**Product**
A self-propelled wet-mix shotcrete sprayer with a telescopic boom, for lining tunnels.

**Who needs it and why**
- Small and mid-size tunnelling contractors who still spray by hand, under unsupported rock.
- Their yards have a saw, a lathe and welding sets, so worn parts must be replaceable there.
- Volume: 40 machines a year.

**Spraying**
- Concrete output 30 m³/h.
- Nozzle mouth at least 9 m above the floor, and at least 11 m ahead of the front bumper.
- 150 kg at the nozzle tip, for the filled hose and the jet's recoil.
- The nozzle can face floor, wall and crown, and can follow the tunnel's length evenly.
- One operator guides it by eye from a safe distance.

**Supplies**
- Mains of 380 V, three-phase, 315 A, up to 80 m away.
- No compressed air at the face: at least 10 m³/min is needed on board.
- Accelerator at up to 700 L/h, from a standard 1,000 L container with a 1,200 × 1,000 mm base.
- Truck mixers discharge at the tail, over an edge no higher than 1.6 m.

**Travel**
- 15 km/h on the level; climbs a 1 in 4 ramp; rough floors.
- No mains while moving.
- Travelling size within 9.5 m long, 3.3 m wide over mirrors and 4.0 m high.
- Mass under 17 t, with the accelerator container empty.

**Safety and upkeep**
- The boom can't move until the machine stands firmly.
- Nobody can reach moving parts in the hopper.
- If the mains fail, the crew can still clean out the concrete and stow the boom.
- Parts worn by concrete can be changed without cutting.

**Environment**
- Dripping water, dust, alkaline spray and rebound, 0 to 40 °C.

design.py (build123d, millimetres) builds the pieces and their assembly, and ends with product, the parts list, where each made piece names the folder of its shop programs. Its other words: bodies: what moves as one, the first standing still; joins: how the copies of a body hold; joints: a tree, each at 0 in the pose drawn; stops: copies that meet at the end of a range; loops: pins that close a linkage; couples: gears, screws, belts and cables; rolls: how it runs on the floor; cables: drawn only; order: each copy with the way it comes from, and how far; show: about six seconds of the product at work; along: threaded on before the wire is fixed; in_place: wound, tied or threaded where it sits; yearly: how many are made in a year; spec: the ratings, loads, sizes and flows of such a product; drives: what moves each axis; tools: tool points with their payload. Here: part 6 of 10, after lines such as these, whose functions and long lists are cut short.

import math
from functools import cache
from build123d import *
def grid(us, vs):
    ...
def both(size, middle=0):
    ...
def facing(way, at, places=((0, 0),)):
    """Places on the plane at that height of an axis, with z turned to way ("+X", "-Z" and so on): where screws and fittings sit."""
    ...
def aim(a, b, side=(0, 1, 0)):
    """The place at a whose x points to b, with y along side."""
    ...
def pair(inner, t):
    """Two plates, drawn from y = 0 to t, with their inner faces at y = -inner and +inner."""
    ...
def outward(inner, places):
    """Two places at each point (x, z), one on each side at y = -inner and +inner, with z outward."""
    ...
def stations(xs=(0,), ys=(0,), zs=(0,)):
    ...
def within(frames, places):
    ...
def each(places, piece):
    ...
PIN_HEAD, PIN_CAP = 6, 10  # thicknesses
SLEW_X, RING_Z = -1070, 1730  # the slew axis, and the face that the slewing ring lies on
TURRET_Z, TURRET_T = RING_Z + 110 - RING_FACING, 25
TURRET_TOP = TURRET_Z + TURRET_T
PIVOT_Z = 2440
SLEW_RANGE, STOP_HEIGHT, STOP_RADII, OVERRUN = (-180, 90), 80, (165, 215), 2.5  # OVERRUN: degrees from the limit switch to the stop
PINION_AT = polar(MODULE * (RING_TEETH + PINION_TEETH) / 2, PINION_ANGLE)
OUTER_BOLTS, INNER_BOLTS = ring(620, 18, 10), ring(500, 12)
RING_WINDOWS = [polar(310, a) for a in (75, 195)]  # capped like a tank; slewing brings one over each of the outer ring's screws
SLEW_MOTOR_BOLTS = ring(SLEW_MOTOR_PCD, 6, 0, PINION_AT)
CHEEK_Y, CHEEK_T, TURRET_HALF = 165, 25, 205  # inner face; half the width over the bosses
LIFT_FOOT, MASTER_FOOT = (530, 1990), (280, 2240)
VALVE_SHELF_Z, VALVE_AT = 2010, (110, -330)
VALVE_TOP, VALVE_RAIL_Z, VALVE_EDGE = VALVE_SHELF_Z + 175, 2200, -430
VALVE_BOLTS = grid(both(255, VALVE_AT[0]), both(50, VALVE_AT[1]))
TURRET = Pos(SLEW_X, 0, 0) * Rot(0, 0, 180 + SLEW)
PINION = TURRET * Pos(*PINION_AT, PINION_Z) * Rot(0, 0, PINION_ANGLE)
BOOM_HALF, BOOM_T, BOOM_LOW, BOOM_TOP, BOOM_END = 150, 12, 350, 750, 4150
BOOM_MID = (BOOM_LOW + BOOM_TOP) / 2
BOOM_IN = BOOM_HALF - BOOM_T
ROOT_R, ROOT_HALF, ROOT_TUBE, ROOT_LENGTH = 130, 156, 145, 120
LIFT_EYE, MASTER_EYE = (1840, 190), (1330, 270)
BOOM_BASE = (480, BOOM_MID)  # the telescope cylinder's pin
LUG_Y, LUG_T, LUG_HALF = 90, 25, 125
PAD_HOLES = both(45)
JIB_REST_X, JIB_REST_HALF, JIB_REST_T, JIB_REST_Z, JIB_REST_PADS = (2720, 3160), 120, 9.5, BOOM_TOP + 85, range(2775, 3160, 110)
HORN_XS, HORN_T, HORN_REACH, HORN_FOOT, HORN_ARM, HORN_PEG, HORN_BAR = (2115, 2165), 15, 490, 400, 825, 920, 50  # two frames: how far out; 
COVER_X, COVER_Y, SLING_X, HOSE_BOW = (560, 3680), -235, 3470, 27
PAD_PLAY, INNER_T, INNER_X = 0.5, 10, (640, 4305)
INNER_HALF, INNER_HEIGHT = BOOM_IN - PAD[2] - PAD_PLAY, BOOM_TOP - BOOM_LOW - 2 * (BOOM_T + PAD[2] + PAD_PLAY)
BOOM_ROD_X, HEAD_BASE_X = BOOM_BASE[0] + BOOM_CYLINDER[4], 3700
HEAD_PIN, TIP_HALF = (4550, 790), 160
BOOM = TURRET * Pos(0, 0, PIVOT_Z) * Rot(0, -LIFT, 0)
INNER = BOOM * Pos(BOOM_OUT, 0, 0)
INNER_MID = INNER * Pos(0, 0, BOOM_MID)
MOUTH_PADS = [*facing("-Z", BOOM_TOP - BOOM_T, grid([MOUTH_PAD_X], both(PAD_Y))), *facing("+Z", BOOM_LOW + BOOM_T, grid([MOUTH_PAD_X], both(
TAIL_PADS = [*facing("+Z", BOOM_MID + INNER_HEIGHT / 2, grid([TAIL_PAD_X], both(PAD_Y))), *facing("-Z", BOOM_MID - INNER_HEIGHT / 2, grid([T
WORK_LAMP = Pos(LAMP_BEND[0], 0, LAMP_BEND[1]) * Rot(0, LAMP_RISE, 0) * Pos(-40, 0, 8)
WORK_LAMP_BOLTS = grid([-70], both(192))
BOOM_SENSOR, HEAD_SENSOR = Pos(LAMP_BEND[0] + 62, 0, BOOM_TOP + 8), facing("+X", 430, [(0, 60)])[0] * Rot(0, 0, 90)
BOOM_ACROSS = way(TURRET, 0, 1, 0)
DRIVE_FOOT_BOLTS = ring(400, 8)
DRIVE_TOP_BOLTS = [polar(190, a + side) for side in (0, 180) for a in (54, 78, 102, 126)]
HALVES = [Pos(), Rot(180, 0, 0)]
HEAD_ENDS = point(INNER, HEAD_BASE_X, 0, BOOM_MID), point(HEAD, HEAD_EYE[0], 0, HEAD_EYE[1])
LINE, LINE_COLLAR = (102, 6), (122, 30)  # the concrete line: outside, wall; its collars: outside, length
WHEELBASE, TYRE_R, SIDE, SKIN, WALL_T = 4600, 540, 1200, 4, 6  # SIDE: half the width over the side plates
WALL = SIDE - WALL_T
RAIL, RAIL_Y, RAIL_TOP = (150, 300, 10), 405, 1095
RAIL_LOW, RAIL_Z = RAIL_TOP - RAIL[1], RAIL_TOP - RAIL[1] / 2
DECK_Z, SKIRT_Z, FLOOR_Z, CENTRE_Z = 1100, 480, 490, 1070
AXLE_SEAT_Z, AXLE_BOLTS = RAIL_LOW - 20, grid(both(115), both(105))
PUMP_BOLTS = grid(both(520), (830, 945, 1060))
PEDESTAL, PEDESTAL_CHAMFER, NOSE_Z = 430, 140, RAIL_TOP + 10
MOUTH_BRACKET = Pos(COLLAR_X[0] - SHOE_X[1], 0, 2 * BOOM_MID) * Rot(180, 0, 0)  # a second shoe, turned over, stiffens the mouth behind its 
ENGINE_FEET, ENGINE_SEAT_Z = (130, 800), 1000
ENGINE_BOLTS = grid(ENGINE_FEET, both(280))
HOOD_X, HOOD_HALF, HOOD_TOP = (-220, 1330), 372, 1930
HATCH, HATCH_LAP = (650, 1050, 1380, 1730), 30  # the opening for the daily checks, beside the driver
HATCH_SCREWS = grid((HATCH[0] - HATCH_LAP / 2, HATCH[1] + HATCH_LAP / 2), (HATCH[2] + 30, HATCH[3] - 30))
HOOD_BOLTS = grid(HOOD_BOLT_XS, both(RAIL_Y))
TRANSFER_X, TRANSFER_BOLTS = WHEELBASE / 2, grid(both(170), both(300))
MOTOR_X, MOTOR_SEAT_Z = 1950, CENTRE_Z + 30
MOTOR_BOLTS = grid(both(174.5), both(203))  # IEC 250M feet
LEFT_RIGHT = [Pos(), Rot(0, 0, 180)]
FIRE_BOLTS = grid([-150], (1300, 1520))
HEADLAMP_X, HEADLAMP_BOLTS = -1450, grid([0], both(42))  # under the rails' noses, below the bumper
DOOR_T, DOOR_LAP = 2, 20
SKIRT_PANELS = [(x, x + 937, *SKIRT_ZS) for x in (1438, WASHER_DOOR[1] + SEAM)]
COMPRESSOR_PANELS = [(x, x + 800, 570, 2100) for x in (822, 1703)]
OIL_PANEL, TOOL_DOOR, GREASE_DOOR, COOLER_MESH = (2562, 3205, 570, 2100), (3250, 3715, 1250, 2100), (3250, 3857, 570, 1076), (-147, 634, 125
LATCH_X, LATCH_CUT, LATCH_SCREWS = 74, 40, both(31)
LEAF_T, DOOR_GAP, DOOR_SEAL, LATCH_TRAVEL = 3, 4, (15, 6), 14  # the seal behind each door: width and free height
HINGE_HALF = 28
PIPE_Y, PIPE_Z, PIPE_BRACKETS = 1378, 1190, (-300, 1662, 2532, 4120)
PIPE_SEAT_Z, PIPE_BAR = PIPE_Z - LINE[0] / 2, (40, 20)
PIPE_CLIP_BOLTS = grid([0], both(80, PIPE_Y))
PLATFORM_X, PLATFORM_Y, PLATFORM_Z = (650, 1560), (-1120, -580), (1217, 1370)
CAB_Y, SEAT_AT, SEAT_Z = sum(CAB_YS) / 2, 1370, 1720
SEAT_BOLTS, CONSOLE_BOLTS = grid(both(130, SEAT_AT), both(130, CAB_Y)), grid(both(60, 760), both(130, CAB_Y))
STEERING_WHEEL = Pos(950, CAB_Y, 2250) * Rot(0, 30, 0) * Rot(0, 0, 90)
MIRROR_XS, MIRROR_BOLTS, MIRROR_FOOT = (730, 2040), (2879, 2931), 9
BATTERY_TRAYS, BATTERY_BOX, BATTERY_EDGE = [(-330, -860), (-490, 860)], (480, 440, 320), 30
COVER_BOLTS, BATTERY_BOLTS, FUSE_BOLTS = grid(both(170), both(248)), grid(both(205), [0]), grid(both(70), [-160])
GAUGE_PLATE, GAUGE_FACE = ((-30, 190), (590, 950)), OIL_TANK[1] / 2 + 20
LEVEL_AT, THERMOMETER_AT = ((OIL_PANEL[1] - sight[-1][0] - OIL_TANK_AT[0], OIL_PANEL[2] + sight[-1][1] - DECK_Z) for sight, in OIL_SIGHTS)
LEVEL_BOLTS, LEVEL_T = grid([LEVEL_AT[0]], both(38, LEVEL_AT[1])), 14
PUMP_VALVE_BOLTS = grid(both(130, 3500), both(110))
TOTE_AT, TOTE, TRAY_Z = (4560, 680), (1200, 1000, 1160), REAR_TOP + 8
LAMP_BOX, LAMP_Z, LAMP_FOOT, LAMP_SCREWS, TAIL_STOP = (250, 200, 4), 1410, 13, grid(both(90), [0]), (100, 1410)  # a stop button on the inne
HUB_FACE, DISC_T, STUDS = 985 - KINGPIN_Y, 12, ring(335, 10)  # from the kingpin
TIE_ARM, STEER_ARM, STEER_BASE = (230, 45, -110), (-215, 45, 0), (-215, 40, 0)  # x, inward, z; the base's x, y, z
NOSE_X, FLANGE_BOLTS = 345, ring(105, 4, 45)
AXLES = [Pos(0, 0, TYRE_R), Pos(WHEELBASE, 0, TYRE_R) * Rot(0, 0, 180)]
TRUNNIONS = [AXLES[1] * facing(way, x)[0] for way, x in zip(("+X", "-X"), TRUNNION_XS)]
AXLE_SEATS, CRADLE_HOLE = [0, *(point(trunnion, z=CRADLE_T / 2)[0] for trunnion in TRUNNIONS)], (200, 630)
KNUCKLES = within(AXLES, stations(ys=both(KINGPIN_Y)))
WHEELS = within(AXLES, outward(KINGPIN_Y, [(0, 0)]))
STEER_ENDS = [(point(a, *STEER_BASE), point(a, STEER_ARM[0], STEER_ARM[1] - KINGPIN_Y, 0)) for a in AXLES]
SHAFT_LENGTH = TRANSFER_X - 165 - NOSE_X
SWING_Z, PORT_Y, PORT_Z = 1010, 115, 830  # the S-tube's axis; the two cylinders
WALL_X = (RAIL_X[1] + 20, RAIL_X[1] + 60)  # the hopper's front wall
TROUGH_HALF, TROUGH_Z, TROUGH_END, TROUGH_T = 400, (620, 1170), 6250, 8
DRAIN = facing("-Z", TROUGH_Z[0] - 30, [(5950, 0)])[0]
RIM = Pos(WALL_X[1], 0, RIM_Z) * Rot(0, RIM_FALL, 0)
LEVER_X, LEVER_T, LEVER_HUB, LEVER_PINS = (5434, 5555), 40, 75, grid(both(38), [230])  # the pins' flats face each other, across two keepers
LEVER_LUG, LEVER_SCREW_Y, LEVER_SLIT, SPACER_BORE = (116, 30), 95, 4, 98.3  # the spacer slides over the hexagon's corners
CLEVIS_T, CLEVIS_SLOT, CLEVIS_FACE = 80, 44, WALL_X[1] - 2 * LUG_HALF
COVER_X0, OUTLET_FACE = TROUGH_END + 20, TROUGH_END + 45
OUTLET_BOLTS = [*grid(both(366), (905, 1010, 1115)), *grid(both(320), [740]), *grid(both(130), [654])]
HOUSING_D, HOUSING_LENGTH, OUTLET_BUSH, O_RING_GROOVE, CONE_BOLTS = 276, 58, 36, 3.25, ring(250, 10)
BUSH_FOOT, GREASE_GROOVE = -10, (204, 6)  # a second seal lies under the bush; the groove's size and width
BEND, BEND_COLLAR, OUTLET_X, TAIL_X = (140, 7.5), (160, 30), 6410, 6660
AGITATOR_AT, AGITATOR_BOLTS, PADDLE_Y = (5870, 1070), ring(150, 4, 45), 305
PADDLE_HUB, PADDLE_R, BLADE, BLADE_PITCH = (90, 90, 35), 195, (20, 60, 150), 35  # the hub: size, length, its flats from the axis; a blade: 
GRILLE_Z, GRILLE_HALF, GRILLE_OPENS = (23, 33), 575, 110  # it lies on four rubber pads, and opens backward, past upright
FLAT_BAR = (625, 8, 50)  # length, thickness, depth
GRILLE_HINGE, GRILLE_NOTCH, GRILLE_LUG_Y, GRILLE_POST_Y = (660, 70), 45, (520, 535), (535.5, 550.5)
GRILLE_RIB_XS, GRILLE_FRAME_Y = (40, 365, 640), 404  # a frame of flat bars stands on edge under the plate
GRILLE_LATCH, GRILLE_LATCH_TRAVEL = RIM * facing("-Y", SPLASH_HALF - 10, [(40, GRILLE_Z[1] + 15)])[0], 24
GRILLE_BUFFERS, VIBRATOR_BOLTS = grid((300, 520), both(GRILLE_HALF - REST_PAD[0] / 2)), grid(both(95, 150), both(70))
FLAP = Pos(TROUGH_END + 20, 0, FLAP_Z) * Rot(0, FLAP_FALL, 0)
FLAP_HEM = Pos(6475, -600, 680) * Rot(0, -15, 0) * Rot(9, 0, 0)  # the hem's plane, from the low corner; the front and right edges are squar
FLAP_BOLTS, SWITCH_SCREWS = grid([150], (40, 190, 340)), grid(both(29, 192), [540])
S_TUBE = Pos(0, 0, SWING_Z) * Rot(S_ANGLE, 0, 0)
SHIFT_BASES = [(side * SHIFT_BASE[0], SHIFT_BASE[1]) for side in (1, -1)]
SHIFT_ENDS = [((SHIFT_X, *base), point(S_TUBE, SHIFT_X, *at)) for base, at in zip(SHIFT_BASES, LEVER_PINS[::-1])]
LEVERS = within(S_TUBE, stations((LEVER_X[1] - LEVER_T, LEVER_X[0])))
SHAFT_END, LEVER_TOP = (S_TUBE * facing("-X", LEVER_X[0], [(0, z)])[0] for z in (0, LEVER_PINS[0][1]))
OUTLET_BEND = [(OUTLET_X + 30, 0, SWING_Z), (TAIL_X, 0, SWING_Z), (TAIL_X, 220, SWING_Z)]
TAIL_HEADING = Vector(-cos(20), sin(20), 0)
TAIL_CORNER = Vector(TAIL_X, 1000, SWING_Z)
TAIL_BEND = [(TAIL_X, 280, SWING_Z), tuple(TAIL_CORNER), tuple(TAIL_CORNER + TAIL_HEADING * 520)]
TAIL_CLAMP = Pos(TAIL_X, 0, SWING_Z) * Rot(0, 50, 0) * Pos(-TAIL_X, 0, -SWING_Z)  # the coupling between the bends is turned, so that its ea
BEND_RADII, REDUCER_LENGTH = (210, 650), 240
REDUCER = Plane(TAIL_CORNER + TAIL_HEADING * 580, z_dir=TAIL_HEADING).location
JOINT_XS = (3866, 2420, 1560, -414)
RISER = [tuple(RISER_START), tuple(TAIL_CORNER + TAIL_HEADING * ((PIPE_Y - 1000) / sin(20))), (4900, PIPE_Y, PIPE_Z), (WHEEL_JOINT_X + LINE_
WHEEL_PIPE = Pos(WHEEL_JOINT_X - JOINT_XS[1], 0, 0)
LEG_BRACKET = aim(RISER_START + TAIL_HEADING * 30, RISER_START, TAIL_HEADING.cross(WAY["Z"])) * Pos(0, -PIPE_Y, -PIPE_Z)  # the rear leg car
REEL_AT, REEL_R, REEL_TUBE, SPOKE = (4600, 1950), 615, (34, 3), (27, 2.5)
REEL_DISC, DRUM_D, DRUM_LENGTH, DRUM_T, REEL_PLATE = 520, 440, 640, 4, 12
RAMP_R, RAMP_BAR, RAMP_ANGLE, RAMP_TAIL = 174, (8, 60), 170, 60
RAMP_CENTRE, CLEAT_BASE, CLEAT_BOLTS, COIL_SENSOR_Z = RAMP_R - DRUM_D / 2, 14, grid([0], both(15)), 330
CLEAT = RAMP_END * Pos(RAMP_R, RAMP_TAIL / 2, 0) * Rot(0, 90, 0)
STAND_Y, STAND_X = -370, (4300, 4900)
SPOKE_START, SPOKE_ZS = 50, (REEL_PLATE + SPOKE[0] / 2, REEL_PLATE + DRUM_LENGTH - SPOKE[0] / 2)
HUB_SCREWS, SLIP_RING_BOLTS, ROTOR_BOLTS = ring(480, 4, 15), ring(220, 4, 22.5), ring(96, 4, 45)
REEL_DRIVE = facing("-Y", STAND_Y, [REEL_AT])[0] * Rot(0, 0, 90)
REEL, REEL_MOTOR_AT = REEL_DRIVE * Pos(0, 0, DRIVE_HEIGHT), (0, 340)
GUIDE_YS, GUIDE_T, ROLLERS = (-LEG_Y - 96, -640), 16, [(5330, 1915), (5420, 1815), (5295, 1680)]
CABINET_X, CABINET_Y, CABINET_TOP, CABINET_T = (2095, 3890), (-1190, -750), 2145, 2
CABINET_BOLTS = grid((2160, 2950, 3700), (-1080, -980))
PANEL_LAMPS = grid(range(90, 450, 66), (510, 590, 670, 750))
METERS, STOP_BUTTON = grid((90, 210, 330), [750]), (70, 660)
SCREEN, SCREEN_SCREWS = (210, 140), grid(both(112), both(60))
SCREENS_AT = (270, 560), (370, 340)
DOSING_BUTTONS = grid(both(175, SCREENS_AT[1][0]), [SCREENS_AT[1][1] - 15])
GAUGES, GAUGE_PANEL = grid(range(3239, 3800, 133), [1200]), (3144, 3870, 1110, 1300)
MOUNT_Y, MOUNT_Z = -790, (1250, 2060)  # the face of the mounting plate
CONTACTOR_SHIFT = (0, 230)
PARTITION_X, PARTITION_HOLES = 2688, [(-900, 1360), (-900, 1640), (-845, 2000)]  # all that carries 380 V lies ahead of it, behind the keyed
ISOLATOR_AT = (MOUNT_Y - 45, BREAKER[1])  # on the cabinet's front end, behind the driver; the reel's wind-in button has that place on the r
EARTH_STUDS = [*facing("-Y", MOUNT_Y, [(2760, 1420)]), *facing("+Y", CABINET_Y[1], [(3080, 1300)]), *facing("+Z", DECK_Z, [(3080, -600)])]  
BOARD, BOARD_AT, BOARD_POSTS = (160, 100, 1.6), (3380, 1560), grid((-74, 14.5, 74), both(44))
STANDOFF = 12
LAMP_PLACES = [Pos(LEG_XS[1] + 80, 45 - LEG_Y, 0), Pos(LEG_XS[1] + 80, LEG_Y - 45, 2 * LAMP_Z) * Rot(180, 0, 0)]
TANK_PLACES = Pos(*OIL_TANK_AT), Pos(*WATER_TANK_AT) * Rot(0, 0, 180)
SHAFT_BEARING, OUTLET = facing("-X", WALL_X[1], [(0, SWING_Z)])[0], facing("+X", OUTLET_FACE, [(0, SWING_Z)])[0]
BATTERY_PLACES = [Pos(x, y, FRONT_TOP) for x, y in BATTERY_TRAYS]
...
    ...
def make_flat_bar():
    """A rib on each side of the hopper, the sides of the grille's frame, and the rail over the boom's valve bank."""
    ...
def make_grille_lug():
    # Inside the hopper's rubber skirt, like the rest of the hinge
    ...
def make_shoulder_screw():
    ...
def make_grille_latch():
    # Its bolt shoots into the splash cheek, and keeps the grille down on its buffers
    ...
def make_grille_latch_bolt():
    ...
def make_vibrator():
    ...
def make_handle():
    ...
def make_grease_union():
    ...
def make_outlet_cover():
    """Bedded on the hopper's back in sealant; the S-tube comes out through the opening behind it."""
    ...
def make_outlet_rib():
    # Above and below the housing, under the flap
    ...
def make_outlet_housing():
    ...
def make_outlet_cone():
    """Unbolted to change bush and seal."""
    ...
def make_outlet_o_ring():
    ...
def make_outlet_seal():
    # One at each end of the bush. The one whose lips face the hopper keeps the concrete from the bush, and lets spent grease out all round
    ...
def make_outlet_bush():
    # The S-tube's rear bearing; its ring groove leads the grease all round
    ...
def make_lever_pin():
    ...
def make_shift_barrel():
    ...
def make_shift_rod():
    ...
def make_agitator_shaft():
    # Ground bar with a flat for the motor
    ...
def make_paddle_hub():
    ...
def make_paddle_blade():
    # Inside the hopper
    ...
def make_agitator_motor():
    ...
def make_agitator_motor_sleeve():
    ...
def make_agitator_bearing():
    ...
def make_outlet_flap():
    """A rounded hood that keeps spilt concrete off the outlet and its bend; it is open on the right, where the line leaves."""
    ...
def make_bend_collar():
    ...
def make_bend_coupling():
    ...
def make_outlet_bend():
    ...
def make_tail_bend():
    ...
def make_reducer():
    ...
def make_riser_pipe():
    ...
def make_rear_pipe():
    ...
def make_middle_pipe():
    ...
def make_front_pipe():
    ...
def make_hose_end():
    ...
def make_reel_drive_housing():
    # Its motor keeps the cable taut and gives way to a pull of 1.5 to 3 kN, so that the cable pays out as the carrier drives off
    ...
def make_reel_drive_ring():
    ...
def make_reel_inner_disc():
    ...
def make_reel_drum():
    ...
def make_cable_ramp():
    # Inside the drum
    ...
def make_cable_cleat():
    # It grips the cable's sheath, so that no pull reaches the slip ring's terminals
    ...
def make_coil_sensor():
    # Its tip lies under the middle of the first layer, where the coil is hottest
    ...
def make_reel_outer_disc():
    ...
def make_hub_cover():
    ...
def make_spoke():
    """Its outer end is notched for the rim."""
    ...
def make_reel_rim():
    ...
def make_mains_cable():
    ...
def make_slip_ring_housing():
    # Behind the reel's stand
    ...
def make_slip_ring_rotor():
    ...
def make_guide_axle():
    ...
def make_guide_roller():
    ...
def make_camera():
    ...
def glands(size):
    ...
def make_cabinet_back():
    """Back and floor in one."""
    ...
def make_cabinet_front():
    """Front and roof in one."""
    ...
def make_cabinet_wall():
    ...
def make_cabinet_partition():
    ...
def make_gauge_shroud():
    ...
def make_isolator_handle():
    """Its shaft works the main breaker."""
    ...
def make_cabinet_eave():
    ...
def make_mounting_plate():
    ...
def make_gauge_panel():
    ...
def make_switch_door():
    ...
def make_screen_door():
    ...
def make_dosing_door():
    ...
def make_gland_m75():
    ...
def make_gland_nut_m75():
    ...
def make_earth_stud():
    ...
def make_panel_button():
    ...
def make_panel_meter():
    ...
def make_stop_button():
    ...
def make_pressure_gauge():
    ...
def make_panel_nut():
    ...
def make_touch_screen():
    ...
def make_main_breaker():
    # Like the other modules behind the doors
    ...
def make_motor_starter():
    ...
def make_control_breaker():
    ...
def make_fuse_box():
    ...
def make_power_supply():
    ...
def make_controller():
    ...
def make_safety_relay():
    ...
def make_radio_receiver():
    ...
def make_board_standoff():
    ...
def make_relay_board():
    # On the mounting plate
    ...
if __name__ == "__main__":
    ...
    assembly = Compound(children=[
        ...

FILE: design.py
        *each(within(LEVERS, Pos(LEVER_T / 2, LEVER_SCREW_Y, LEVER_LUG[1])), bolt(20, 60)),  # Bolt M20x60
        *each([aim(*ends, (1, 0, 0)) for ends in SHIFT_ENDS], make_shift_barrel()),  # Shift barrel
        *each([aim(*ends[::-1], (1, 0, 0)) for ends in SHIFT_ENDS], make_shift_rod()),  # Shift rod
        *each([S_TUBE * head * turn for head, turn in zip(facing("+X", LEVER_X[0], LEVER_PINS), LEFT_RIGHT)], make_lever_pin()),  # Lever pin
        *each([LEVER_TOP * Rot(0, 0, a) * Pos(7, 0, 0) for a in both(90)], make_pin_keeper()),  # Pin keeper
        LEVER_TOP * Pos(0, 0, PIN_HEAD) * make_small_pin_cap(),  # Small pin cap-1
        LEVER_TOP * Pos(0, 0, PIN_HEAD + PIN_CAP) * sunk_screw(12, 45),  # Sunk screw M12x45-15
        *each(facing("+X", CLEVIS_FACE, SHIFT_BASES), make_eye_pin_40()),  # Eye pin 40
        *each(facing("+X", WALL_X[1] + 0.5, SHIFT_BASES), make_small_pin_cap()),  # Small pin cap
        *each(facing("+X", WALL_X[1] + 0.5 + PIN_CAP, SHIFT_BASES), sunk_screw(12, 45)),  # Sunk screw M12x45
        make_outlet_cover(),  # Outlet cover-1
        OUTLET * make_outlet_housing(),  # Outlet housing-1
        *each(stations(zs=(SWING_Z - HOUSING_D / 2 - 20, SWING_Z + HOUSING_D / 2)), make_outlet_rib()),  # Outlet rib
        OUTLET * Pos(0, 0, BUSH_FOOT) * Rot(180, 0, 0) * make_outlet_seal(),  # Outlet seal-1
        OUTLET * make_outlet_bush(),  # Outlet bush-1
        OUTLET * facing("+X", HOUSING_D / 2, [(0, OUTLET_BUSH / 2)])[0] * make_grease_union(),  # Grease union-2
        *each(facing("+X", OUTLET_FACE, OUTLET_BOLTS), bolt(16, 45)),  # Bolt M16x45
        OUTLET * Pos(0, 0, OUTLET_BUSH) * make_outlet_seal(),  # Outlet seal-2
        OUTLET * Pos(0, 0, HOUSING_LENGTH - O_RING_GROOVE / 2) * make_outlet_o_ring(),  # Outlet O-ring-1
        OUTLET * Pos(0, 0, HOUSING_LENGTH) * make_outlet_cone(),  # Outlet cone-1
        facing("+X", OUTLET_X, [(0, SWING_Z)])[0] * make_bend_collar(),  # Bend collar-2
        *each(within(OUTLET, facing("+Z", OUTLET_X - BEND_COLLAR[1] - OUTLET_FACE, CONE_BOLTS)), bolt(12, 40)),  # Bolt M12x40
        DRAIN * Rot(180, 0, 0) * make_drain_cap(),  # Drain cap-1
        *each(within(on_joint(DRAIN), HALVES), make_bend_coupling()),  # Bend coupling
        *each(within(within(on_joint(DRAIN), HALVES), Pos(0, coupling_bolts(BEND_COLLAR)[0], 20)), bolt(12, 40)),  # Bolt M12x40
        *each(PADDLES, make_paddle_hub()),  # Paddle hub
        *each(BLADES, make_paddle_blade()),  # Paddle blade
        AGITATOR * make_agitator_shaft(),  # Agitator shaft-1
        *each(within(PADDLES, facing("+X", PADDLE_HUB[0] / 2, [(0, PADDLE_HUB[1] / 2)])), bolt(16, 45)),  # Bolt M16x45
        facing("-Y", -TROUGH_HALF - 20, [AGITATOR_AT])[0] * make_agitator_motor(),  # Agitator motor-1
        AGITATOR * facing("-Z", -TROUGH_HALF - 20)[0] * make_agitator_motor_sleeve(),  # Agitator motor sleeve-1
        facing("+Y", TROUGH_HALF + 20, [AGITATOR_AT])[0] * make_agitator_bearing(),  # Agitator bearing-1
        *each(outward(TROUGH_HALF + 36, [(AGITATOR_AT[0] + u, AGITATOR_AT[1] + v) for u, v in AGITATOR_BOLTS]), cap_screw(12, 35)),  # Cap screw M12x35
        *each(within(RIM, [at * Rot(0, 0, 90) for at in facing("+Z", 8, GRILLE_BUFFERS)]), make_rest_pad()),  # Rest pad
        RIM * make_hopper_grille(),  # Hopper grille-1
        *each(within(RIM, stations(GRILLE_RIB_XS)), make_grille_rib()),  # Grille rib
        *each(within(RIM, stations([sum(GRILLE_RIB_XS[::2]) / 2], both(GRILLE_FRAME_Y + FLAT_BAR[1] / 2), [GRILLE_Z[0] - FLAT_BAR[2]])), make_flat_bar()),  # Flat bar
        *each(within(RIM, pair(GRILLE_LUG_Y[0], GRILLE_LUG_Y[1] - GRILLE_LUG_Y[0])), make_grille_lug()),  # Grille lug
        *each(within(RIM, stations([340], both(GRILLE_LUG_Y[0]), [GRILLE_Z[1]])), make_handle()),  # Handle
        GRILLE_LATCH * make_grille_latch(),  # Grille latch-1
        GRILLE_LATCH * make_grille_latch_bolt(),  # Grille latch bolt-1
        *each(within(RIM, outward(-GRILLE_POST_Y[0], [GRILLE_HINGE])[::-1]), make_shoulder_screw()),  # Shoulder screw
        RIM * make_grille_switch(),  # Grille switch-1
        *each(within(RIM, facing("+Z", 13, SWITCH_SCREWS)), pan_screw(6, 12)),  # Pan screw M6x12
        *each(SKIRT_LINES, make_skirt_rubber()),  # Skirt rubber
        *each(SKIRT_BOLTS, make_skirt_washer()),  # Skirt washer
        *each(within(SKIRT_BOLTS, Pos(0, 0, 2)), bolt(8, 16)),  # Bolt M8x16
        RIM * make_vibrator(),  # Vibrator-1
        *each(within(RIM, facing("+Z", GRILLE_Z[1] + 18, VIBRATOR_BOLTS)), cap_screw(12, 35)),  # Cap screw M12x35
        *each(facing("+X", WALL_X[1], PUMP_BOLTS), bolt(20, 60)),  # Bolt M20x60
        Pos(TRANSFER_X, 0, 0) * make_transfer_box(),  # Transfer box-1
        Pos(TRANSFER_X, 0, TYRE_R) * make_transfer_output(),  # Transfer output-1
        TRAVEL_MOTOR * make_transfer_input(),  # Transfer input-1
        *each(within(Pos(TRANSFER_X, 0, 0), facing("-Z", 800, TRANSFER_BOLTS)), bolt(16, 45)),  # Bolt M16x45
        AXLES[0] * make_axle_housing(),  # Axle housing-1
        AXLES[1] * make_swing_axle_housing(),  # Swing axle housing-1
        *each(stations(AXLE_SEATS[1:]), make_axle_cradle()),  # Axle cradle
        *each(stations(AXLE_SEATS[1:], both(RAIL_Y), [AXLE_SEAT_Z - RAIL_LOW]), make_axle_pad()),  # Axle pad
        *each(TRUNNIONS, make_trunnion_bush()),  # Trunnion bush
        *each(AXLES, make_axle_pinion()),  # Axle pinion
        *each(AXLES, make_half_shafts()),  # Half shafts
        *each(KNUCKLES[::2], make_left_knuckle()),  # Left knuckle
        *each(KNUCKLES[1::2], make_right_knuckle()),  # Right knuckle
        *each(WHEELS, make_wheel_hub()),  # Wheel hub
        *each(within(AXLES, Pos(TIE_ARM[0], 0, TIE_ARM[2])), make_tie_rod()),  # Tie rod
        *each([aim(*ends, (0, 0, 1)) for ends in STEER_ENDS], make_steering_barrel()),  # Steering barrel
        *each([aim(*ends[::-1], (0, 0, 1)) for ends in STEER_ENDS], make_steering_rod()),  # Steering rod
        *each(within(stations(AXLE_SEATS, both(RAIL_Y)), facing("+Z", RAIL_LOW, AXLE_BOLTS)), make_nut_m20()),  # Nut M20
        *each(within(stations(AXLE_SEATS, both(RAIL_Y)), facing("-Z", AXLE_SEAT_Z - 20, AXLE_BOLTS)), bolt(20, 60)),  # Bolt M20x60
        *each(within(AXLES, Pos(NOSE_X, 0, 0)), make_cardan_shaft()),  # Cardan shaft
        *each(within(AXLES, facing("+X", NOSE_X + 14, FLANGE_BOLTS) + facing("-X", NOSE_X + SHAFT_LENGTH - 14, FLANGE_BOLTS)), cap_screw(12, 35)),  # Cap screw M12x35
        *each(WHEELS, make_rim()),  # Rim
        *each(WHEELS, make_tyre()),  # Tyre
        *each(within(WHEELS, facing("+Z", HUB_FACE + DISC_T, STUDS)), make_nut_m20()),  # Nut M20
        Pos(MOTOR_X, 0, MOTOR_SEAT_Z) * make_pump_motor(),  # Pump motor-1
        PUMP_STACK * make_pump_motor_shaft(),  # Pump motor shaft-1
        *each(within(Pos(MOTOR_X, 0, MOTOR_SEAT_Z), facing("+Z", 35, MOTOR_BOLTS)), bolt(20, 60)),  # Bolt M20x60
        make_diesel_engine(),  # Diesel engine-1
        *each(facing("+Z", ENGINE_SEAT_Z + 25, ENGINE_BOLTS), bolt(16, 45)),  # Bolt M16x45
        make_pump_valve_block(),  # Pump valve block-1
        *each(facing("+Z", CENTRE_Z + 12, PUMP_VALVE_BOLTS), bolt(10, 25)),  # Bolt M10x25
        make_engine_hood(),  # Engine hood-1
        make_hood_grille(),  # Hood grille-1
        *each(facing("+Z", RAIL_TOP + 2, HOOD_BOLTS), bolt(8, 16)),  # Bolt M8x16
        *each(facing("+Y", -HOOD_HALF, HATCH_SCREWS), make_clinch_nut_m6()),  # Clinch nut M6
        make_hood_hatch(),  # Hood hatch-1
        facing("-Y", -HOOD_HALF - 4, [(sum(HATCH[:2]) / 2, HATCH[3] - 60)])[0] * make_handle(),  # Handle-7
        *each(BATTERY_PLACES, make_battery()),  # Battery
        *each(within(BATTERY_PLACES, facing("+Z", 18, BATTERY_BOLTS)), bolt(8, 16)),  # Bolt M8x16
        BATTERY_PLACES[0] * make_battery_fuse(),  # Battery fuse-1
        *each(within(BATTERY_PLACES[0], facing("+Z", 18, FUSE_BOLTS)), bolt(8, 16)),  # Bolt M8x16
        *each(BATTERY_PLACES, make_battery_cover()),  # Battery cover
        *each(within(BATTERY_PLACES, stations(both(BATTERY_BOX[0] / 2 - 1))), make_battery_cover_end()),  # Battery cover end
        *each(within(BATTERY_PLACES, facing("-X", -BATTERY_BOX[0] / 2, [(150, 60)])), make_grommet()),  # Grommet
        *each(within(BATTERY_PLACES, facing("+Z", 13, COVER_BOLTS)), pan_screw(6, 12)),  # Pan screw M6x12
        make_steering_console(),  # Steering console-1
        STEERING_WHEEL * make_steering_wheel(),  # Steering wheel-1
        *each(facing("+Z", PLATFORM_Z[1] + 8, CONSOLE_BOLTS), bolt(10, 20)),  # Bolt M10x20
        make_seat(),  # Seat-1
        *each(facing("+Z", SEAT_Z + 8, SEAT_BOLTS), bolt(10, 20)),  # Bolt M10x20
        *each(stations(MIRROR_XS), make_mirror()),  # Mirror
        *each(facing("-Y", -SIDE - 8 - MIRROR_FOOT, grid(MIRROR_XS, MIRROR_BOLTS)), bolt(8, 16)),  # Bolt M8x16
        make_extinguisher(),  # Extinguisher-1
        *each(facing("-X", SLEW_X - PEDESTAL - 5, FIRE_BOLTS), bolt(8, 16)),  # Bolt M8x16
        *each(LAMP_PLACES, make_tail_lamp()),  # Tail lamp
        *each(stations([HEADLAMP_X], both(RAIL_Y), [RAIL_LOW]), make_headlamp()),  # Headlamp
        *each(within(stations([HEADLAMP_X], both(RAIL_Y), [RAIL_LOW]), facing("-Z", -6, HEADLAMP_BOLTS)), bolt(8, 16)),  # Bolt M8x16
        *each(within(LAMP_PLACES, facing("+X", LAMP_FOOT, [(u, LAMP_Z) for u, _ in LAMP_SCREWS])), pan_screw(6, 12)),  # Pan screw M6x12
        *each(within(LAMP_PLACES, facing("+Y", LAMP_BOX[0] / 2, [TAIL_STOP])), make_stop_button()),  # Stop button
        *each(within(LAMP_PLACES, facing("-Y", LAMP_BOX[0] / 2 - LAMP_BOX[2], [TAIL_STOP])), make_panel_nut()),  # Panel nut
        make_cabinet_back(),  # Cabinet back-1
        Pos(CABINET_X[0] + CABINET_T / 2, 0, 0) * make_cabinet_wall(),  # Cabinet wall-1
        Pos(CABINET_X[1] - CABINET_T / 2, 0, 0) * make_cabinet_wall(),  # Cabinet wall-2
        make_mounting_plate(),  # Mounting plate-1
        *each(facing("+Y", MOUNT_Y + 3, MODULE_SCREWS), make_clinch_nut_m6()),  # Clinch nut M6
        *each(EARTH_STUDS[:2], make_earth_stud()),  # Earth stud
        Pos(PARTITION_X, 0, 0) * make_cabinet_partition(),  # Cabinet partition-1
        make_gauge_shroud(),  # Gauge shroud-1
        make_cabinet_front(),  # Cabinet front-1
        make_cabinet_eave(),  # Cabinet eave-1
        make_cabinet_seal(),  # Cabinet seal-1
        make_gauge_panel(),  # Gauge panel-1
        *each([place for name in ("switch", "screen", "dosing") for place in hinge_places(name)], make_hinge_pin_half()),  # Hinge pin half
        *each(facing("+Y", CABINET_Y[1], glands(75)), make_gland_m75()),  # Gland M75
        *each(facing("-Y", CABINET_Y[1] - CABINET_T, glands(75)), make_gland_nut_m75()),  # Gland nut M75
        *each(within(BOARD_PLACE, facing("+Z", -STANDOFF, BOARD_POSTS)), make_board_standoff()),  # Board standoff
        BOARD_PLACE * make_relay_board(),  # Relay board-1
        *each(within(BOARD_PLACE, facing("+Z", BOARD[2], BOARD_POSTS)), pan_screw(3, 6)),  # Pan screw M3x6
        *each(facing("+X", PARTITION_X + CABINET_T / 2, PARTITION_HOLES), make_grommet()),  # Grommet
        facing("-X", CABINET_X[0], [ISOLATOR_AT])[0] * make_isolator_handle(),  # Isolator handle-1
        facing("+X", CABINET_X[0] + CABINET_T, [ISOLATOR_AT])[0] * make_panel_nut(),  # Panel nut-3
        facing("+X", CABINET_X[1], [ISOLATOR_AT])[0] * make_panel_button(),  # Panel button-1
        facing("-X", CABINET_X[1] - CABINET_T, [ISOLATOR_AT])[0] * make_panel_nut(),  # Panel nut-4
        make_main_breaker(),  # Main breaker-1
        *each(stations(CONTACTOR_SHIFT), make_motor_starter()),  # Motor starter
        make_control_breaker(),  # Control breaker-1
        make_power_supply(),  # Power supply-1
        make_fuse_box(),  # Fuse box-1
        make_controller(),  # Controller-1
        make_safety_relay(),  # Safety relay-1
        make_radio_receiver(),  # Radio receiver-1
        *each(facing("-Y", MOUNT_Y - 4, MODULE_SCREWS), pan_screw(6, 12)),  # Pan screw M6x12
        *each(facing("-Y", CABINET_Y[0] - 2, GAUGES), make_pressure_gauge()),  # Pressure gauge
        *each(facing("+Y", CABINET_Y[0], GAUGES), make_panel_nut()),  # Panel nut
        *each(facing("+Z", DECK_Z + CABINET_T, CABINET_BOLTS), bolt(10, 20)),  # Bolt M10x20
        *each(facing("-Z", RAIL_TOP, CABINET_BOLTS), make_lock_nut_m10()),  # Lock nut M10
        leaf_place("switch") * make_switch_door(),  # Switch door-1
        *each(hinge_places("switch"), make_hinge_door_half()),  # Hinge door half
        door_stud("switch") * make_earth_stud(),  # Earth stud-4
        *each(within(latch_place("switch"), facing("-Z", -LEAF_T, grid([LATCH_X], LATCH_SCREWS))), make_clinch_nut_m6()),  # Clinch nut M6
        *each(within(leaf_place("switch"), facing("+Z", LEAF_T, PANEL_LAMPS)), make_panel_button()),  # Panel button
        *each(within(leaf_place("switch"), facing("-Z", 0, PANEL_LAMPS)), make_panel_nut()),  # Panel nut
        latch_place("switch") * make_cabinet_latch(),  # Cabinet latch-1
        latch_place("switch") * Pos(0, 0, bolt_face(CABINET_T)) * make_paddle_latch_bolt(),  # Paddle latch bolt-1
        *each(within(latch_place("switch"), facing("+Z", 2, grid([LATCH_X], LATCH_SCREWS))), pan_screw(6, 12)),  # Pan screw M6x12
        leaf_place("screen") * make_screen_door(),  # Screen door-1
        *each(within(hinge_places("screen"), Pos(0, HINGE_HALF, 0) * Rot(0, 0, 180)), make_hinge_door_half()),  # Hinge door half
        door_stud("screen") * make_earth_stud(),  # Earth stud-5
        *each(within(latch_place("screen"), facing("-Z", -LEAF_T, grid([LATCH_X], LATCH_SCREWS))), make_clinch_nut_m6()),  # Clinch nut M6
        *each(within(leaf_place("screen"), facing("+Z", LEAF_T, METERS)), make_panel_meter()),  # Panel meter
        *each(within(leaf_place("screen"), facing("-Z", 0, METERS)), make_panel_nut()),  # Panel nut
        *each(within(leaf_place("screen"), facing("+Z", LEAF_T, [STOP_BUTTON])), make_stop_button()),  # Stop button
        *each(within(leaf_place("screen"), facing("-Z", 0, [STOP_BUTTON])), make_panel_nut()),  # Panel nut
        *each(within(leaf_place("screen") * Pos(*SCREENS_AT[0]), facing("-Z", 0, SCREEN_SCREWS)), make_clinch_nut_m6()),  # Clinch nut M6
        leaf_place("screen") * Pos(*SCREENS_AT[0], LEAF_T) * make_touch_screen(),  # Touch screen-1
        *each(within(leaf_place("screen") * Pos(*SCREENS_AT[0], LEAF_T), facing("+Z", 3, SCREEN_SCREWS)), pan_screw(6, 12)),  # Pan screw M6x12
        latch_place("screen") * make_cabinet_latch(),  # Cabinet latch-2
        latch_place("screen") * Pos(0, 0, bolt_face(CABINET_T)) * make_paddle_latch_bolt(),  # Paddle latch bolt-2
        *each(within(latch_place("screen"), facing("+Z", 2, grid([LATCH_X], LATCH_SCREWS))), pan_screw(6, 12)),  # Pan screw M6x12
        leaf_place("dosing") * make_dosing_door(),  # Dosing door-1
        *each(within(hinge_places("dosing"), Pos(0, HINGE_HALF, 0) * Rot(0, 0, 180)), make_hinge_door_half()),  # Hinge door half
        door_stud("dosing") * make_earth_stud(),  # Earth stud-6
        *each(within(latch_place("dosing"), facing("-Z", -LEAF_T, grid([LATCH_X], LATCH_SCREWS))), make_clinch_nut_m6()),  # Clinch nut M6
        *each(within(leaf_place("dosing") * Pos(*SCREENS_AT[1]), facing("-Z", 0, SCREEN_SCREWS)), make_clinch_nut_m6()),  # Clinch nut M6
        leaf_place("dosing") * Pos(*SCREENS_AT[1], LEAF_T) * make_touch_screen(),  # Touch screen-2
        *each(within(leaf_place("dosing"), facing("+Z", LEAF_T, DOSING_BUTTONS)), make_panel_button()),  # Panel button
        *each(within(leaf_place("dosing"), facing("-Z", 0, DOSING_BUTTONS)), make_panel_nut()),  # Panel nut
        *each(within(leaf_place("dosing") * Pos(*SCREENS_AT[1], LEAF_T), facing("+Z", 3, SCREEN_SCREWS)), pan_screw(6, 12)),  # Pan screw M6x12
        latch_place("dosing") * make_cabinet_latch(),  # Cabinet latch-3
        latch_place("dosing") * Pos(0, 0, bolt_face(CABINET_T)) * make_paddle_latch_bolt(),  # Paddle latch bolt-3
        *each(within(latch_place("dosing"), facing("+Z", 2, grid([LATCH_X], LATCH_SCREWS))), pan_screw(6, 12)),  # Pan screw M6x12
        leaf_place("step") * make_step_door(),  # Step door-1
        *each(within(hinge_places("step"), Pos(0, HINGE_HALF, 0) * Rot(0, 0, 180)), make_hinge_door_half()),  # Hinge door half
        *each(within(latch_place("step"), facing("-Z", -LEAF_T, grid([LATCH_X], LATCH_SCREWS))), make_clinch_nut_m6()),  # Clinch nut M6
        latch_place("step") * make_door_buffer(),  # Door buffer-1
        latch_place("step") * make_paddle_latch(),  # Paddle latch-1
        latch_place("step") * Pos(0, 0, bolt_face(WALL_T)) * make_paddle_latch_bolt(),  # Paddle latch bolt-4
        *each(within(latch_place("step"), facing("+Z", 2, grid([LATCH_X], LATCH_SCREWS))), pan_screw(6, 12)),  # Pan screw M6x12
        leaf_place("washer") * make_washer_door(),  # Washer door-1
        *each(hinge_places("washer"), make_hinge_door_half()),  # Hinge door half
        *each(within(latch_place("washer"), facing("-Z", -LEAF_T, grid([LATCH_X], LATCH_SCREWS))), make_clinch_nut_m6()),  # Clinch nut M6
        latch_place("washer") * make_door_buffer(),  # Door buffer-2
        latch_place("washer") * make_paddle_latch(),  # Paddle latch-2
        latch_place("washer") * Pos(0, 0, bolt_face(WALL_T)) * make_paddle_latch_bolt(),  # Paddle latch bolt-5

        *each(within(latch_place("washer"), facing("+Z", 2, grid([LATCH_X], LATCH_SCREWS))), pan_screw(6, 12)),  # Pan screw M6x12
        leaf_place("tool") * make_tool_door(),  # Tool door-1
        *each(within(hinge_places("tool"), Pos(0, HINGE_HALF, 0) * Rot(0, 0, 180)), make_hinge_door_half()),  # Hinge door half
        *each(within(latch_place("tool"), facing("-Z", -LEAF_T, grid([LATCH_X], LATCH_SCREWS))), make_clinch_nut_m6()),  # Clinch nut M6
        latch_place("tool") * make_door_buffer(),  # Door buffer-3
        latch_place("tool") * make_paddle_latch(),  # Paddle latch-3
        latch_place("tool") * Pos(0, 0, bolt_face(WALL_T)) * make_paddle_latch_bolt(),  # Paddle latch bolt-6
        *each(within(latch_place("tool"), facing("+Z", 2, grid([LATCH_X], LATCH_SCREWS))), pan_screw(6, 12)),  # Pan screw M6x12
        leaf_place("grease") * make_grease_door(),  # Grease door-1
        *each(within(hinge_places("grease"), Pos(0, HINGE_HALF, 0) * Rot(0, 0, 180)), make_hinge_door_half()),  # Hinge door half
        *each(within(latch_place("grease"), facing("-Z", -LEAF_T, grid([LATCH_X], LATCH_SCREWS))), make_clinch_nut_m6()),  # Clinch nut M6
        latch_place("grease") * make_door_buffer(),  # Door buffer-4
        latch_place("grease") * make_paddle_latch(),  # Paddle latch-4
        latch_place("grease") * Pos(0, 0, bolt_face(WALL_T)) * make_paddle_latch_bolt(),  # Paddle latch bolt-7
        *each(within(latch_place("grease"), facing("+Z", 2, grid([LATCH_X], LATCH_SCREWS))), pan_screw(6, 12)),  # Pan screw M6x12
        TANK_PLACES[0] * make_level_gauge(),  # Level gauge-1
        *each(within(TANK_PLACES[0], facing("+Y", GAUGE_FACE + LEVEL_T, LEVEL_BOLTS)), make_banjo_bolt()),  # Banjo bolt
        TANK_PLACES[0] * facing("+Y", GAUGE_FACE, [THERMOMETER_AT])[0] * make_thermometer(),  # Thermometer-1
        *each([hung(door, -1, WALL) for door in SKIRT_PANELS], make_skirt_panel()),  # Skirt panel
        *each([hung(door, 1) for door in COMPRESSOR_PANELS], make_compressor_panel()),  # Compressor panel
        hung(OIL_PANEL, 1) * make_oil_panel(),  # Oil panel-1
        hung(COOLER_MESH, 1) * make_cooler_mesh(),  # Cooler mesh-1
        *each(facing("-Y", -WALL - DOOR_T, screw_holes(SKIRT_PANELS, -1)) + facing("+Y", SIDE + DOOR_T, screw_holes([*COMPRESSOR_PANELS, OIL_PANEL, COOLER_MESH], 1)), pan_screw(6, 12)),  # Pan screw M6x12
        REEL_DRIVE * make_reel_drive_housing(),  # Reel drive housing-1
        REEL_DRIVE * make_reel_drive_ring(),  # Reel drive ring-1
        *each(within(REEL_DRIVE, facing("-Z", -20, DRIVE_FOOT_BOLTS)), bolt(16, 45)),  # Bolt M16x45
        REEL * make_reel_inner_disc(),  # Reel inner disc-1
        REEL * make_reel_drum(),  # Reel drum-1
        REEL * make_cable_ramp(),  # Cable ramp-1
        *each(within(REEL, stations(zs=SPOKE_ZS)), make_reel_rim()),  # Reel rim
        *each([REEL * Pos(0, 0, z) * Rot(0, 0, SPOKE_START + 60 * k) for z in SPOKE_ZS for k in range(6)], make_spoke()),  # Spoke
        REEL * make_reel_outer_disc(),  # Reel outer disc-1
        *each(within(REEL, facing("+Z", REEL_PLATE, DRIVE_TOP_BOLTS)), bolt(16, 45)),  # Bolt M16x45
        SLIP_RING * make_slip_ring_housing(),  # Slip ring housing-1
        SLIP_RING * make_slip_ring_rotor(),  # Slip ring rotor-1
        *each(facing("+Y", STAND_Y + 36, [(REEL_AT[0] + u, REEL_AT[1] + v) for u, v in SLIP_RING_BOLTS]), cap_screw(12, 35)),  # Cap screw M12x35
        *each(within(REEL, facing("+Z", REEL_PLATE, ROTOR_BOLTS)), bolt(10, 25)),  # Bolt M10x25
        REEL * CLEAT * make_cable_cleat(),  # Cable cleat-1
        *each(within(REEL * CLEAT, facing("-Z", -RAMP_BAR[0], CLEAT_BOLTS)), bolt(10, 20)),  # Bolt M10x20
        REEL * facing("-Y", DRUM_D / 2 - DRUM_T - 0.06, [(0, COIL_SENSOR_Z)])[0] * make_coil_sensor(),  # Coil sensor-1
        REEL * Pos(0, 0, 2 * REEL_PLATE + DRUM_LENGTH) * make_hub_cover(),  # Hub cover-1
        *each(within(REEL, facing("+Z", 2 * REEL_PLATE + DRUM_LENGTH + 2, HUB_SCREWS)), bolt(8, 16)),  # Bolt M8x16
        REEL * make_mains_cable(),  # Mains cable-1
        *each(facing("+Y", GUIDE_YS[0] + GUIDE_T, ROLLERS), make_guide_axle()),  # Guide axle
        *each(facing("+Y", GUIDE_YS[0] + GUIDE_T, ROLLERS), make_guide_roller()),  # Guide roller
        *each(facing("-Y", GUIDE_YS[0], ROLLERS) + facing("+Y", GUIDE_YS[1] + GUIDE_T, ROLLERS), cap_screw(12, 35)),  # Cap screw M12x35
        make_camera(),  # Camera-1
        Pos(*TOTE_AT, TRAY_Z) * make_tote_cage(),  # Tote cage-1
        Pos(*TOTE_AT, TRAY_Z) * make_tote_bottle(),  # Tote bottle-1
        make_outlet_bend(),  # Outlet bend-1
        *each([end_of(OUTLET_BEND, first) for first in (True, False)], make_bend_collar()),  # Bend collar
        *each(within(on_joint(end_of(OUTLET_BEND, True)) * Rot(90, 0, 0), HALVES), make_bend_coupling()),  # Bend coupling
        *each(within(within(on_joint(end_of(OUTLET_BEND, True)) * Rot(90, 0, 0), HALVES), Pos(0, coupling_bolts(BEND_COLLAR)[0], 20)), bolt(12, 40)),  # Bolt M12x40
        make_tail_bend(),  # Tail bend-1
        *each([end_of(TAIL_BEND, first) for first in (True, False)], make_bend_collar()),  # Bend collar
        Plane(TAIL_CORNER + TAIL_HEADING * 400 + (0, 0, BEND[0] / 2), TAIL_HEADING, (0, 0, 1)).location * make_handle(),  # Handle-8
        *each(within(TAIL_CLAMP * on_joint(end_of(OUTLET_BEND, False)), HALVES), make_bend_coupling()),  # Bend coupling
        *each(within(within(TAIL_CLAMP * on_joint(end_of(OUTLET_BEND, False)), HALVES), Pos(0, coupling_bolts(BEND_COLLAR)[0], 20)), bolt(12, 40)),  # Bolt M12x40
        make_riser_pipe(),  # Riser pipe-1
        REDUCER * make_reducer(),  # Reducer-1
        REDUCER * Pos(0, 0, -BEND_COLLAR[1]) * Rot(180, 0, 0) * make_bend_collar(),  # Bend collar-7
        end_of(RISER, False) * make_line_collar(),  # Line collar-1
        *each([end_of(RISER, True), REDUCER * Pos(0, 0, REDUCER_LENGTH + LINE_COLLAR[1])], make_line_collar()),  # Line collar
        WHEEL_PIPE * make_middle_pipe(),  # Middle pipe-1
        *each([WHEEL_PIPE * end_of(straight(1), first) for first in (True, False)], make_line_collar()),  # Line collar
        *each([on_pipe(*RISER[1:3], 400), WHEEL_PIPE * on_pipe(*straight(1), 140)], make_handle()),  # Handle
        *each(within([on_joint(end_of(RISER, first)) for first in (False, True)], HALVES), make_line_coupling()),  # Line coupling
        *each(within(within([on_joint(end_of(RISER, first)) for first in (False, True)], HALVES), Pos(0, coupling_bolts(LINE_COLLAR)[0], 20)), bolt(12, 40)),  # Bolt M12x40
        *each(within(on_joint(end_of(TAIL_BEND, False)), HALVES), make_bend_coupling()),  # Bend coupling
        *each(within(within(on_joint(end_of(TAIL_BEND, False)), HALVES), Pos(0, coupling_bolts(BEND_COLLAR)[0], 20)), bolt(12, 40)),  # Bolt M12x40
        make_rear_pipe(),  # Rear pipe-1
        *each([end_of(straight(0), first) for first in (True, False)], make_line_collar()),  # Line collar
        make_middle_pipe(),  # Middle pipe-2
        *each([end_of(straight(1), first) for first in (True, False)], make_line_collar()),  # Line collar
        make_front_pipe(),  # Front pipe-1
        *each([end_of(straight(2), first) for first in (True, False)], make_line_collar()),  # Line collar
        *each(stations(PIPE_BRACKETS), make_pipe_clip()),  # Pipe clip
        LEG_BRACKET * make_pipe_clip(),  # Pipe clip-5
        *each(within(stations(PIPE_BRACKETS), facing("+Z", PIPE_Z - LINE[0] / 2 + 4, PIPE_CLIP_BOLTS)), bolt(10, 20)),  # Bolt M10x20
        *each(within(LEG_BRACKET, facing("+Z", PIPE_SEAT_Z + 4, PIPE_CLIP_BOLTS)), bolt(10, 20)),  # Bolt M10x20
        end_of(straight(2), False) * make_hose_end(),  # Hose end-1
        *each(within(stations(JOINT_XS, [PIPE_Y], [PIPE_Z]), HALVES), make_line_coupling()),  # Line coupling
        *each(within(within(stations(JOINT_XS, [PIPE_Y], [PIPE_Z]), HALVES), Pos(0, coupling_bolts(LINE_COLLAR)[0], 20)), bolt(12, 40)),  # Bolt M12x40
        FLAP_HEM * make_outlet_flap(),  # Outlet flap-1
        *each(within(FLAP, facing("+Z", 0, FLAP_BOLTS)), make_skirt_washer()),  # Skirt washer
        *each(within(FLAP, facing("+Z", 2, FLAP_BOLTS)), bolt(8, 16)),  # Bolt M8x16
        Pos(SLEW_X, 0, RING_Z) * make_slewing_ring_outer(),  # Slewing ring outer-1
        TURRET * Pos(0, 0, RING_Z) * make_slewing_ring_inner(),  # Slewing ring inner-1
        *each(within(Pos(SLEW_X, 0, 0), facing("+Z", RING_Z + 82, OUTER_BOLTS)), cap_screw(16, 120)),  # Cap screw M16x120
        TURRET * make_turret_plate(),  # Turret plate-1
        *each(within(TURRET, pair(CHEEK_Y, CHEEK_T)), make_turret_cheek()),  # Turret cheek
        TURRET * make_turret_web(),  # Turret web-1
        *each(within(TURRET, pair(50, CHEEK_T)), make_inner_cheek()),  # Inner cheek
        TURRET * Pos(0, 0, TURRET_Z - STOP_HEIGHT) * make_slew_stop(),  # Slew stop-2
        TURRET * make_gear_guard(),  # Gear guard-1
        *each(within(TURRET, outward(160, [(0, PIVOT_Z)])), make_pivot_boss()),  # Pivot boss
        *each(within(TURRET, outward(41, [LIFT_FOOT])), make_lift_foot_boss()),  # Lift foot boss
        *each(within(TURRET, outward(31, [MASTER_FOOT])), make_master_foot_boss()),  # Master foot boss
        *each(keepers(TURRET, (80, TURRET_HALF, (0, PIVOT_Z)), (60, TURRET_HALF, LIFT_FOOT), (40, TURRET_HALF, MASTER_FOOT)), make_pin_keeper()),  # Pin keeper
        TURRET * make_valve_shelf(),  # Valve shelf-1
        TURRET * Pos(VALVE_AT[0], VALVE_EDGE + FLAT_BAR[2] / 2, VALVE_RAIL_Z + FLAT_BAR[1] / 2) * Rot(90, 0, 0) * make_flat_bar(),  # Flat bar-5
        TURRET * Pos(*PINION_AT, TURRET_TOP) * make_slew_gearmotor(),  # Slew gearmotor-1
        PINION * make_slew_gearmotor_shaft(),  # Slew gearmotor shaft-1
        *each(within(TURRET, facing("+Z", TURRET_TOP + 20, SLEW_MOTOR_BOLTS)), bolt(12, 40)),  # Bolt M12x40
        *each(within(TURRET, facing("+Z", TURRET_TOP, INNER_BOLTS)), cap_screw(24, 60)),  # Cap screw M24x60
        *each(within(TURRET, facing("+Z", TURRET_TOP, RING_WINDOWS)), make_filler()),  # Filler
        TURRET * make_boom_valve_bank(),  # Boom valve bank-1
        *each(within(TURRET, facing("+Z", VALVE_SHELF_Z + 5, VALVE_BOLTS)), bolt(10, 25)),  # Bolt M10x25
        *each(within(TURRET, facing("-Z", VALVE_SHELF_Z - 6, VALVE_BOLTS)), make_lock_nut_m10()),  # Lock nut M10
        BOOM * make_boom_bottom(),  # Boom bottom-1
        *each(within(BOOM, pair(BOOM_IN, BOOM_T)), make_boom_side()),  # Boom side
        BOOM * make_boom_top(),  # Boom top-1
        *each(within(BOOM, pair(BOOM_HALF, 6)), make_root_doubler()),  # Root doubler
        *each(within(BOOM, outward(ROOT_HALF - ROOT_LENGTH, [(0, 0)])), make_root_tube()),  # Root tube
        *each(within(BOOM, outward(31, [BOOM_BASE])), make_base_boss()),  # Base boss
        *each(within(BOOM, pair(LUG_Y, LUG_T)), make_cylinder_lug()),  # Cylinder lug
        *each(within(BOOM, outward(41, [LIFT_EYE])), make_eye_boss_60()),  # Eye boss 60
        *each(within(BOOM, outward(31, [MASTER_EYE])), make_eye_boss_40()),  # Eye boss 40
        *each(keepers(BOOM, (40, TIP_HALF, BOOM_BASE), (60, LUG_HALF, LIFT_EYE), (40, LUG_HALF, MASTER_EYE)), make_pin_keeper()),  # Pin keeper
        BOOM * make_boom_collar(),  # Boom collar-1
        BOOM * make_hose_cover(),  # Hose cover-1
        *each([BOOM, BOOM * MOUTH_BRACKET], make_boom_shoe()),  # Boom shoe
        BOOM * Pos(0, 0, JIB_REST_Z) * Rot(180, 0, 0) * make_jib_rest(),  # Jib rest-1
        *each(within(BOOM, stations(JIB_REST_PADS, zs=[JIB_REST_Z]) + stations([x + HORN_T / 2 for x in HORN_XS], [(BOOM_HALF + HORN_REACH) / 2], [HORN_ARM])), make_rest_pad()),  # Rest pad
        *each(within(BOOM, stations(HORN_XS)), make_hose_horn()),  # Hose horn
        *each([BOOM * Pos(3400, 0, BOOM_TOP), BOOM * Pos(SLING_X, 0, BOOM_LOW) * Rot(180, 0, 0)], make_sling_eye()),  # Sling eye
        BOOM * make_lamp_bracket(),  # Lamp bracket-1
        *each(within(BOOM, outward(-ROOT_HALF, [(0, 0)])), make_root_bush()),  # Root bush
        *each(within(INNER_MID, pair(INNER_HALF - INNER_T, INNER_T)), make_inner_boom_side()),  # Inner boom side
        *each([INNER_MID, INNER_MID * Rot(180, 0, 0)], make_inner_boom_flange()),  # Inner boom flange
        *each(within(INNER, outward(31, [(BOOM_ROD_X, BOOM_MID)])), make_eye_boss_40()),  # Eye boss 40
        *each(within(INNER, outward(41, [(HEAD_BASE_X, BOOM_MID)])), make_eye_boss_60()),  # Eye boss 60
        INNER * make_inner_boom_end(),  # Inner boom end-1
        *each(within(INNER, pair(INNER_HALF, 20)), make_tip_lug()),  # Tip lug
        *each(within(INNER, outward(INNER_HALF, [HEAD_PIN])), make_tip_boss()),  # Tip boss
        *each(keepers(INNER, (40, LUG_HALF, (BOOM_ROD_X, BOOM_MID)), (60, LUG_HALF, (HEAD_BASE_X, BOOM_MID)), (60, TIP_HALF, HEAD_PIN)), make_pin_keeper()),  # Pin keeper
        *each(within(INNER, TAIL_PADS), make_pad_shim()),  # Pad shim
        *each(within(INNER, TAIL_PADS), make_slide_pad()),  # Slide pad
        *each(within(within(INNER, TAIL_PADS), facing("-Z", -INNER_T, grid(PAD_HOLES, [0]))), bolt(10, 20)),  # Bolt M10x20
        BOOM * Pos(BOOM_BASE[0], 0, BOOM_MID) * make_boom_telescope_barrel(),  # Boom telescope barrel-1
        INNER * Pos(BOOM_ROD_X, 0, BOOM_MID) * Rot(0, 180, 0) * make_boom_telescope_rod(),  # Boom telescope rod-1
        INNER * facing("+Y", -LUG_HALF, [(BOOM_ROD_X, BOOM_MID)])[0] * make_eye_pin_40(),  # Eye pin 40-3
        INNER * facing("+Y", LUG_HALF + 0.5, [(BOOM_ROD_X, BOOM_MID)])[0] * make_small_pin_cap(),  # Small pin cap-4
        INNER * facing("+Y", LUG_HALF + 0.5 + PIN_CAP, [(BOOM_ROD_X, BOOM_MID)])[0] * sunk_screw(12, 45),  # Sunk screw M12x45-18
        aim(*HEAD_ENDS, BOOM_ACROSS) * make_head_barrel(),  # Head barrel-1
        aim(*HEAD_ENDS[::-1], BOOM_ACROSS) * make_head_rod(),  # Head rod-1
        INNER * facing("+Y", -LUG_HALF, [(HEAD_BASE_X, BOOM_MID)])[0] * make_eye_pin_60(),  # Eye pin 60-1
        INNER * facing("+Y", LUG_HALF + 0.5, [(HEAD_BASE_X, BOOM_MID)])[0] * make_large_pin_cap(),  # Large pin cap-1
        INNER * facing("+Y", LUG_HALF + 0.5 + PIN_CAP, [(HEAD_BASE_X, BOOM_MID)])[0] * sunk_screw(12, 45),  # Sunk screw M12x45-19
        BOOM * facing("+Y", -TIP_HALF, [BOOM_BASE])[0] * make_base_pin(),  # Base pin-1
        BOOM * facing("+Y", TIP_HALF + 0.5, [BOOM_BASE])[0] * make_small_pin_cap(),  # Small pin cap-5
        BOOM * facing("+Y", TIP_HALF + 0.5 + PIN_CAP, [BOOM_BASE])[0] * sunk_screw(12, 45),  # Sunk screw M12x45-20
        *each(within(BOOM, MOUTH_PADS), make_pad_shim()),  # Pad shim
        *each(within(BOOM, MOUTH_PADS), make_slide_pad()),  # Slide pad
        *each(within(within(BOOM, MOUTH_PADS), facing("-Z", -BOOM_T, grid(PAD_HOLES, [0]))), bolt(10, 25)),  # Bolt M10x25
        BOOM * WORK_LAMP * make_work_lamp(),  # Work lamp-1
        *each(within(BOOM * WORK_LAMP, facing("+Z", 8, WORK_LAMP_BOLTS)), bolt(8, 16)),  # Bolt M8x16
        BOOM * BOOM_SENSOR * make_tilt_sensor(),  # Tilt sensor-1
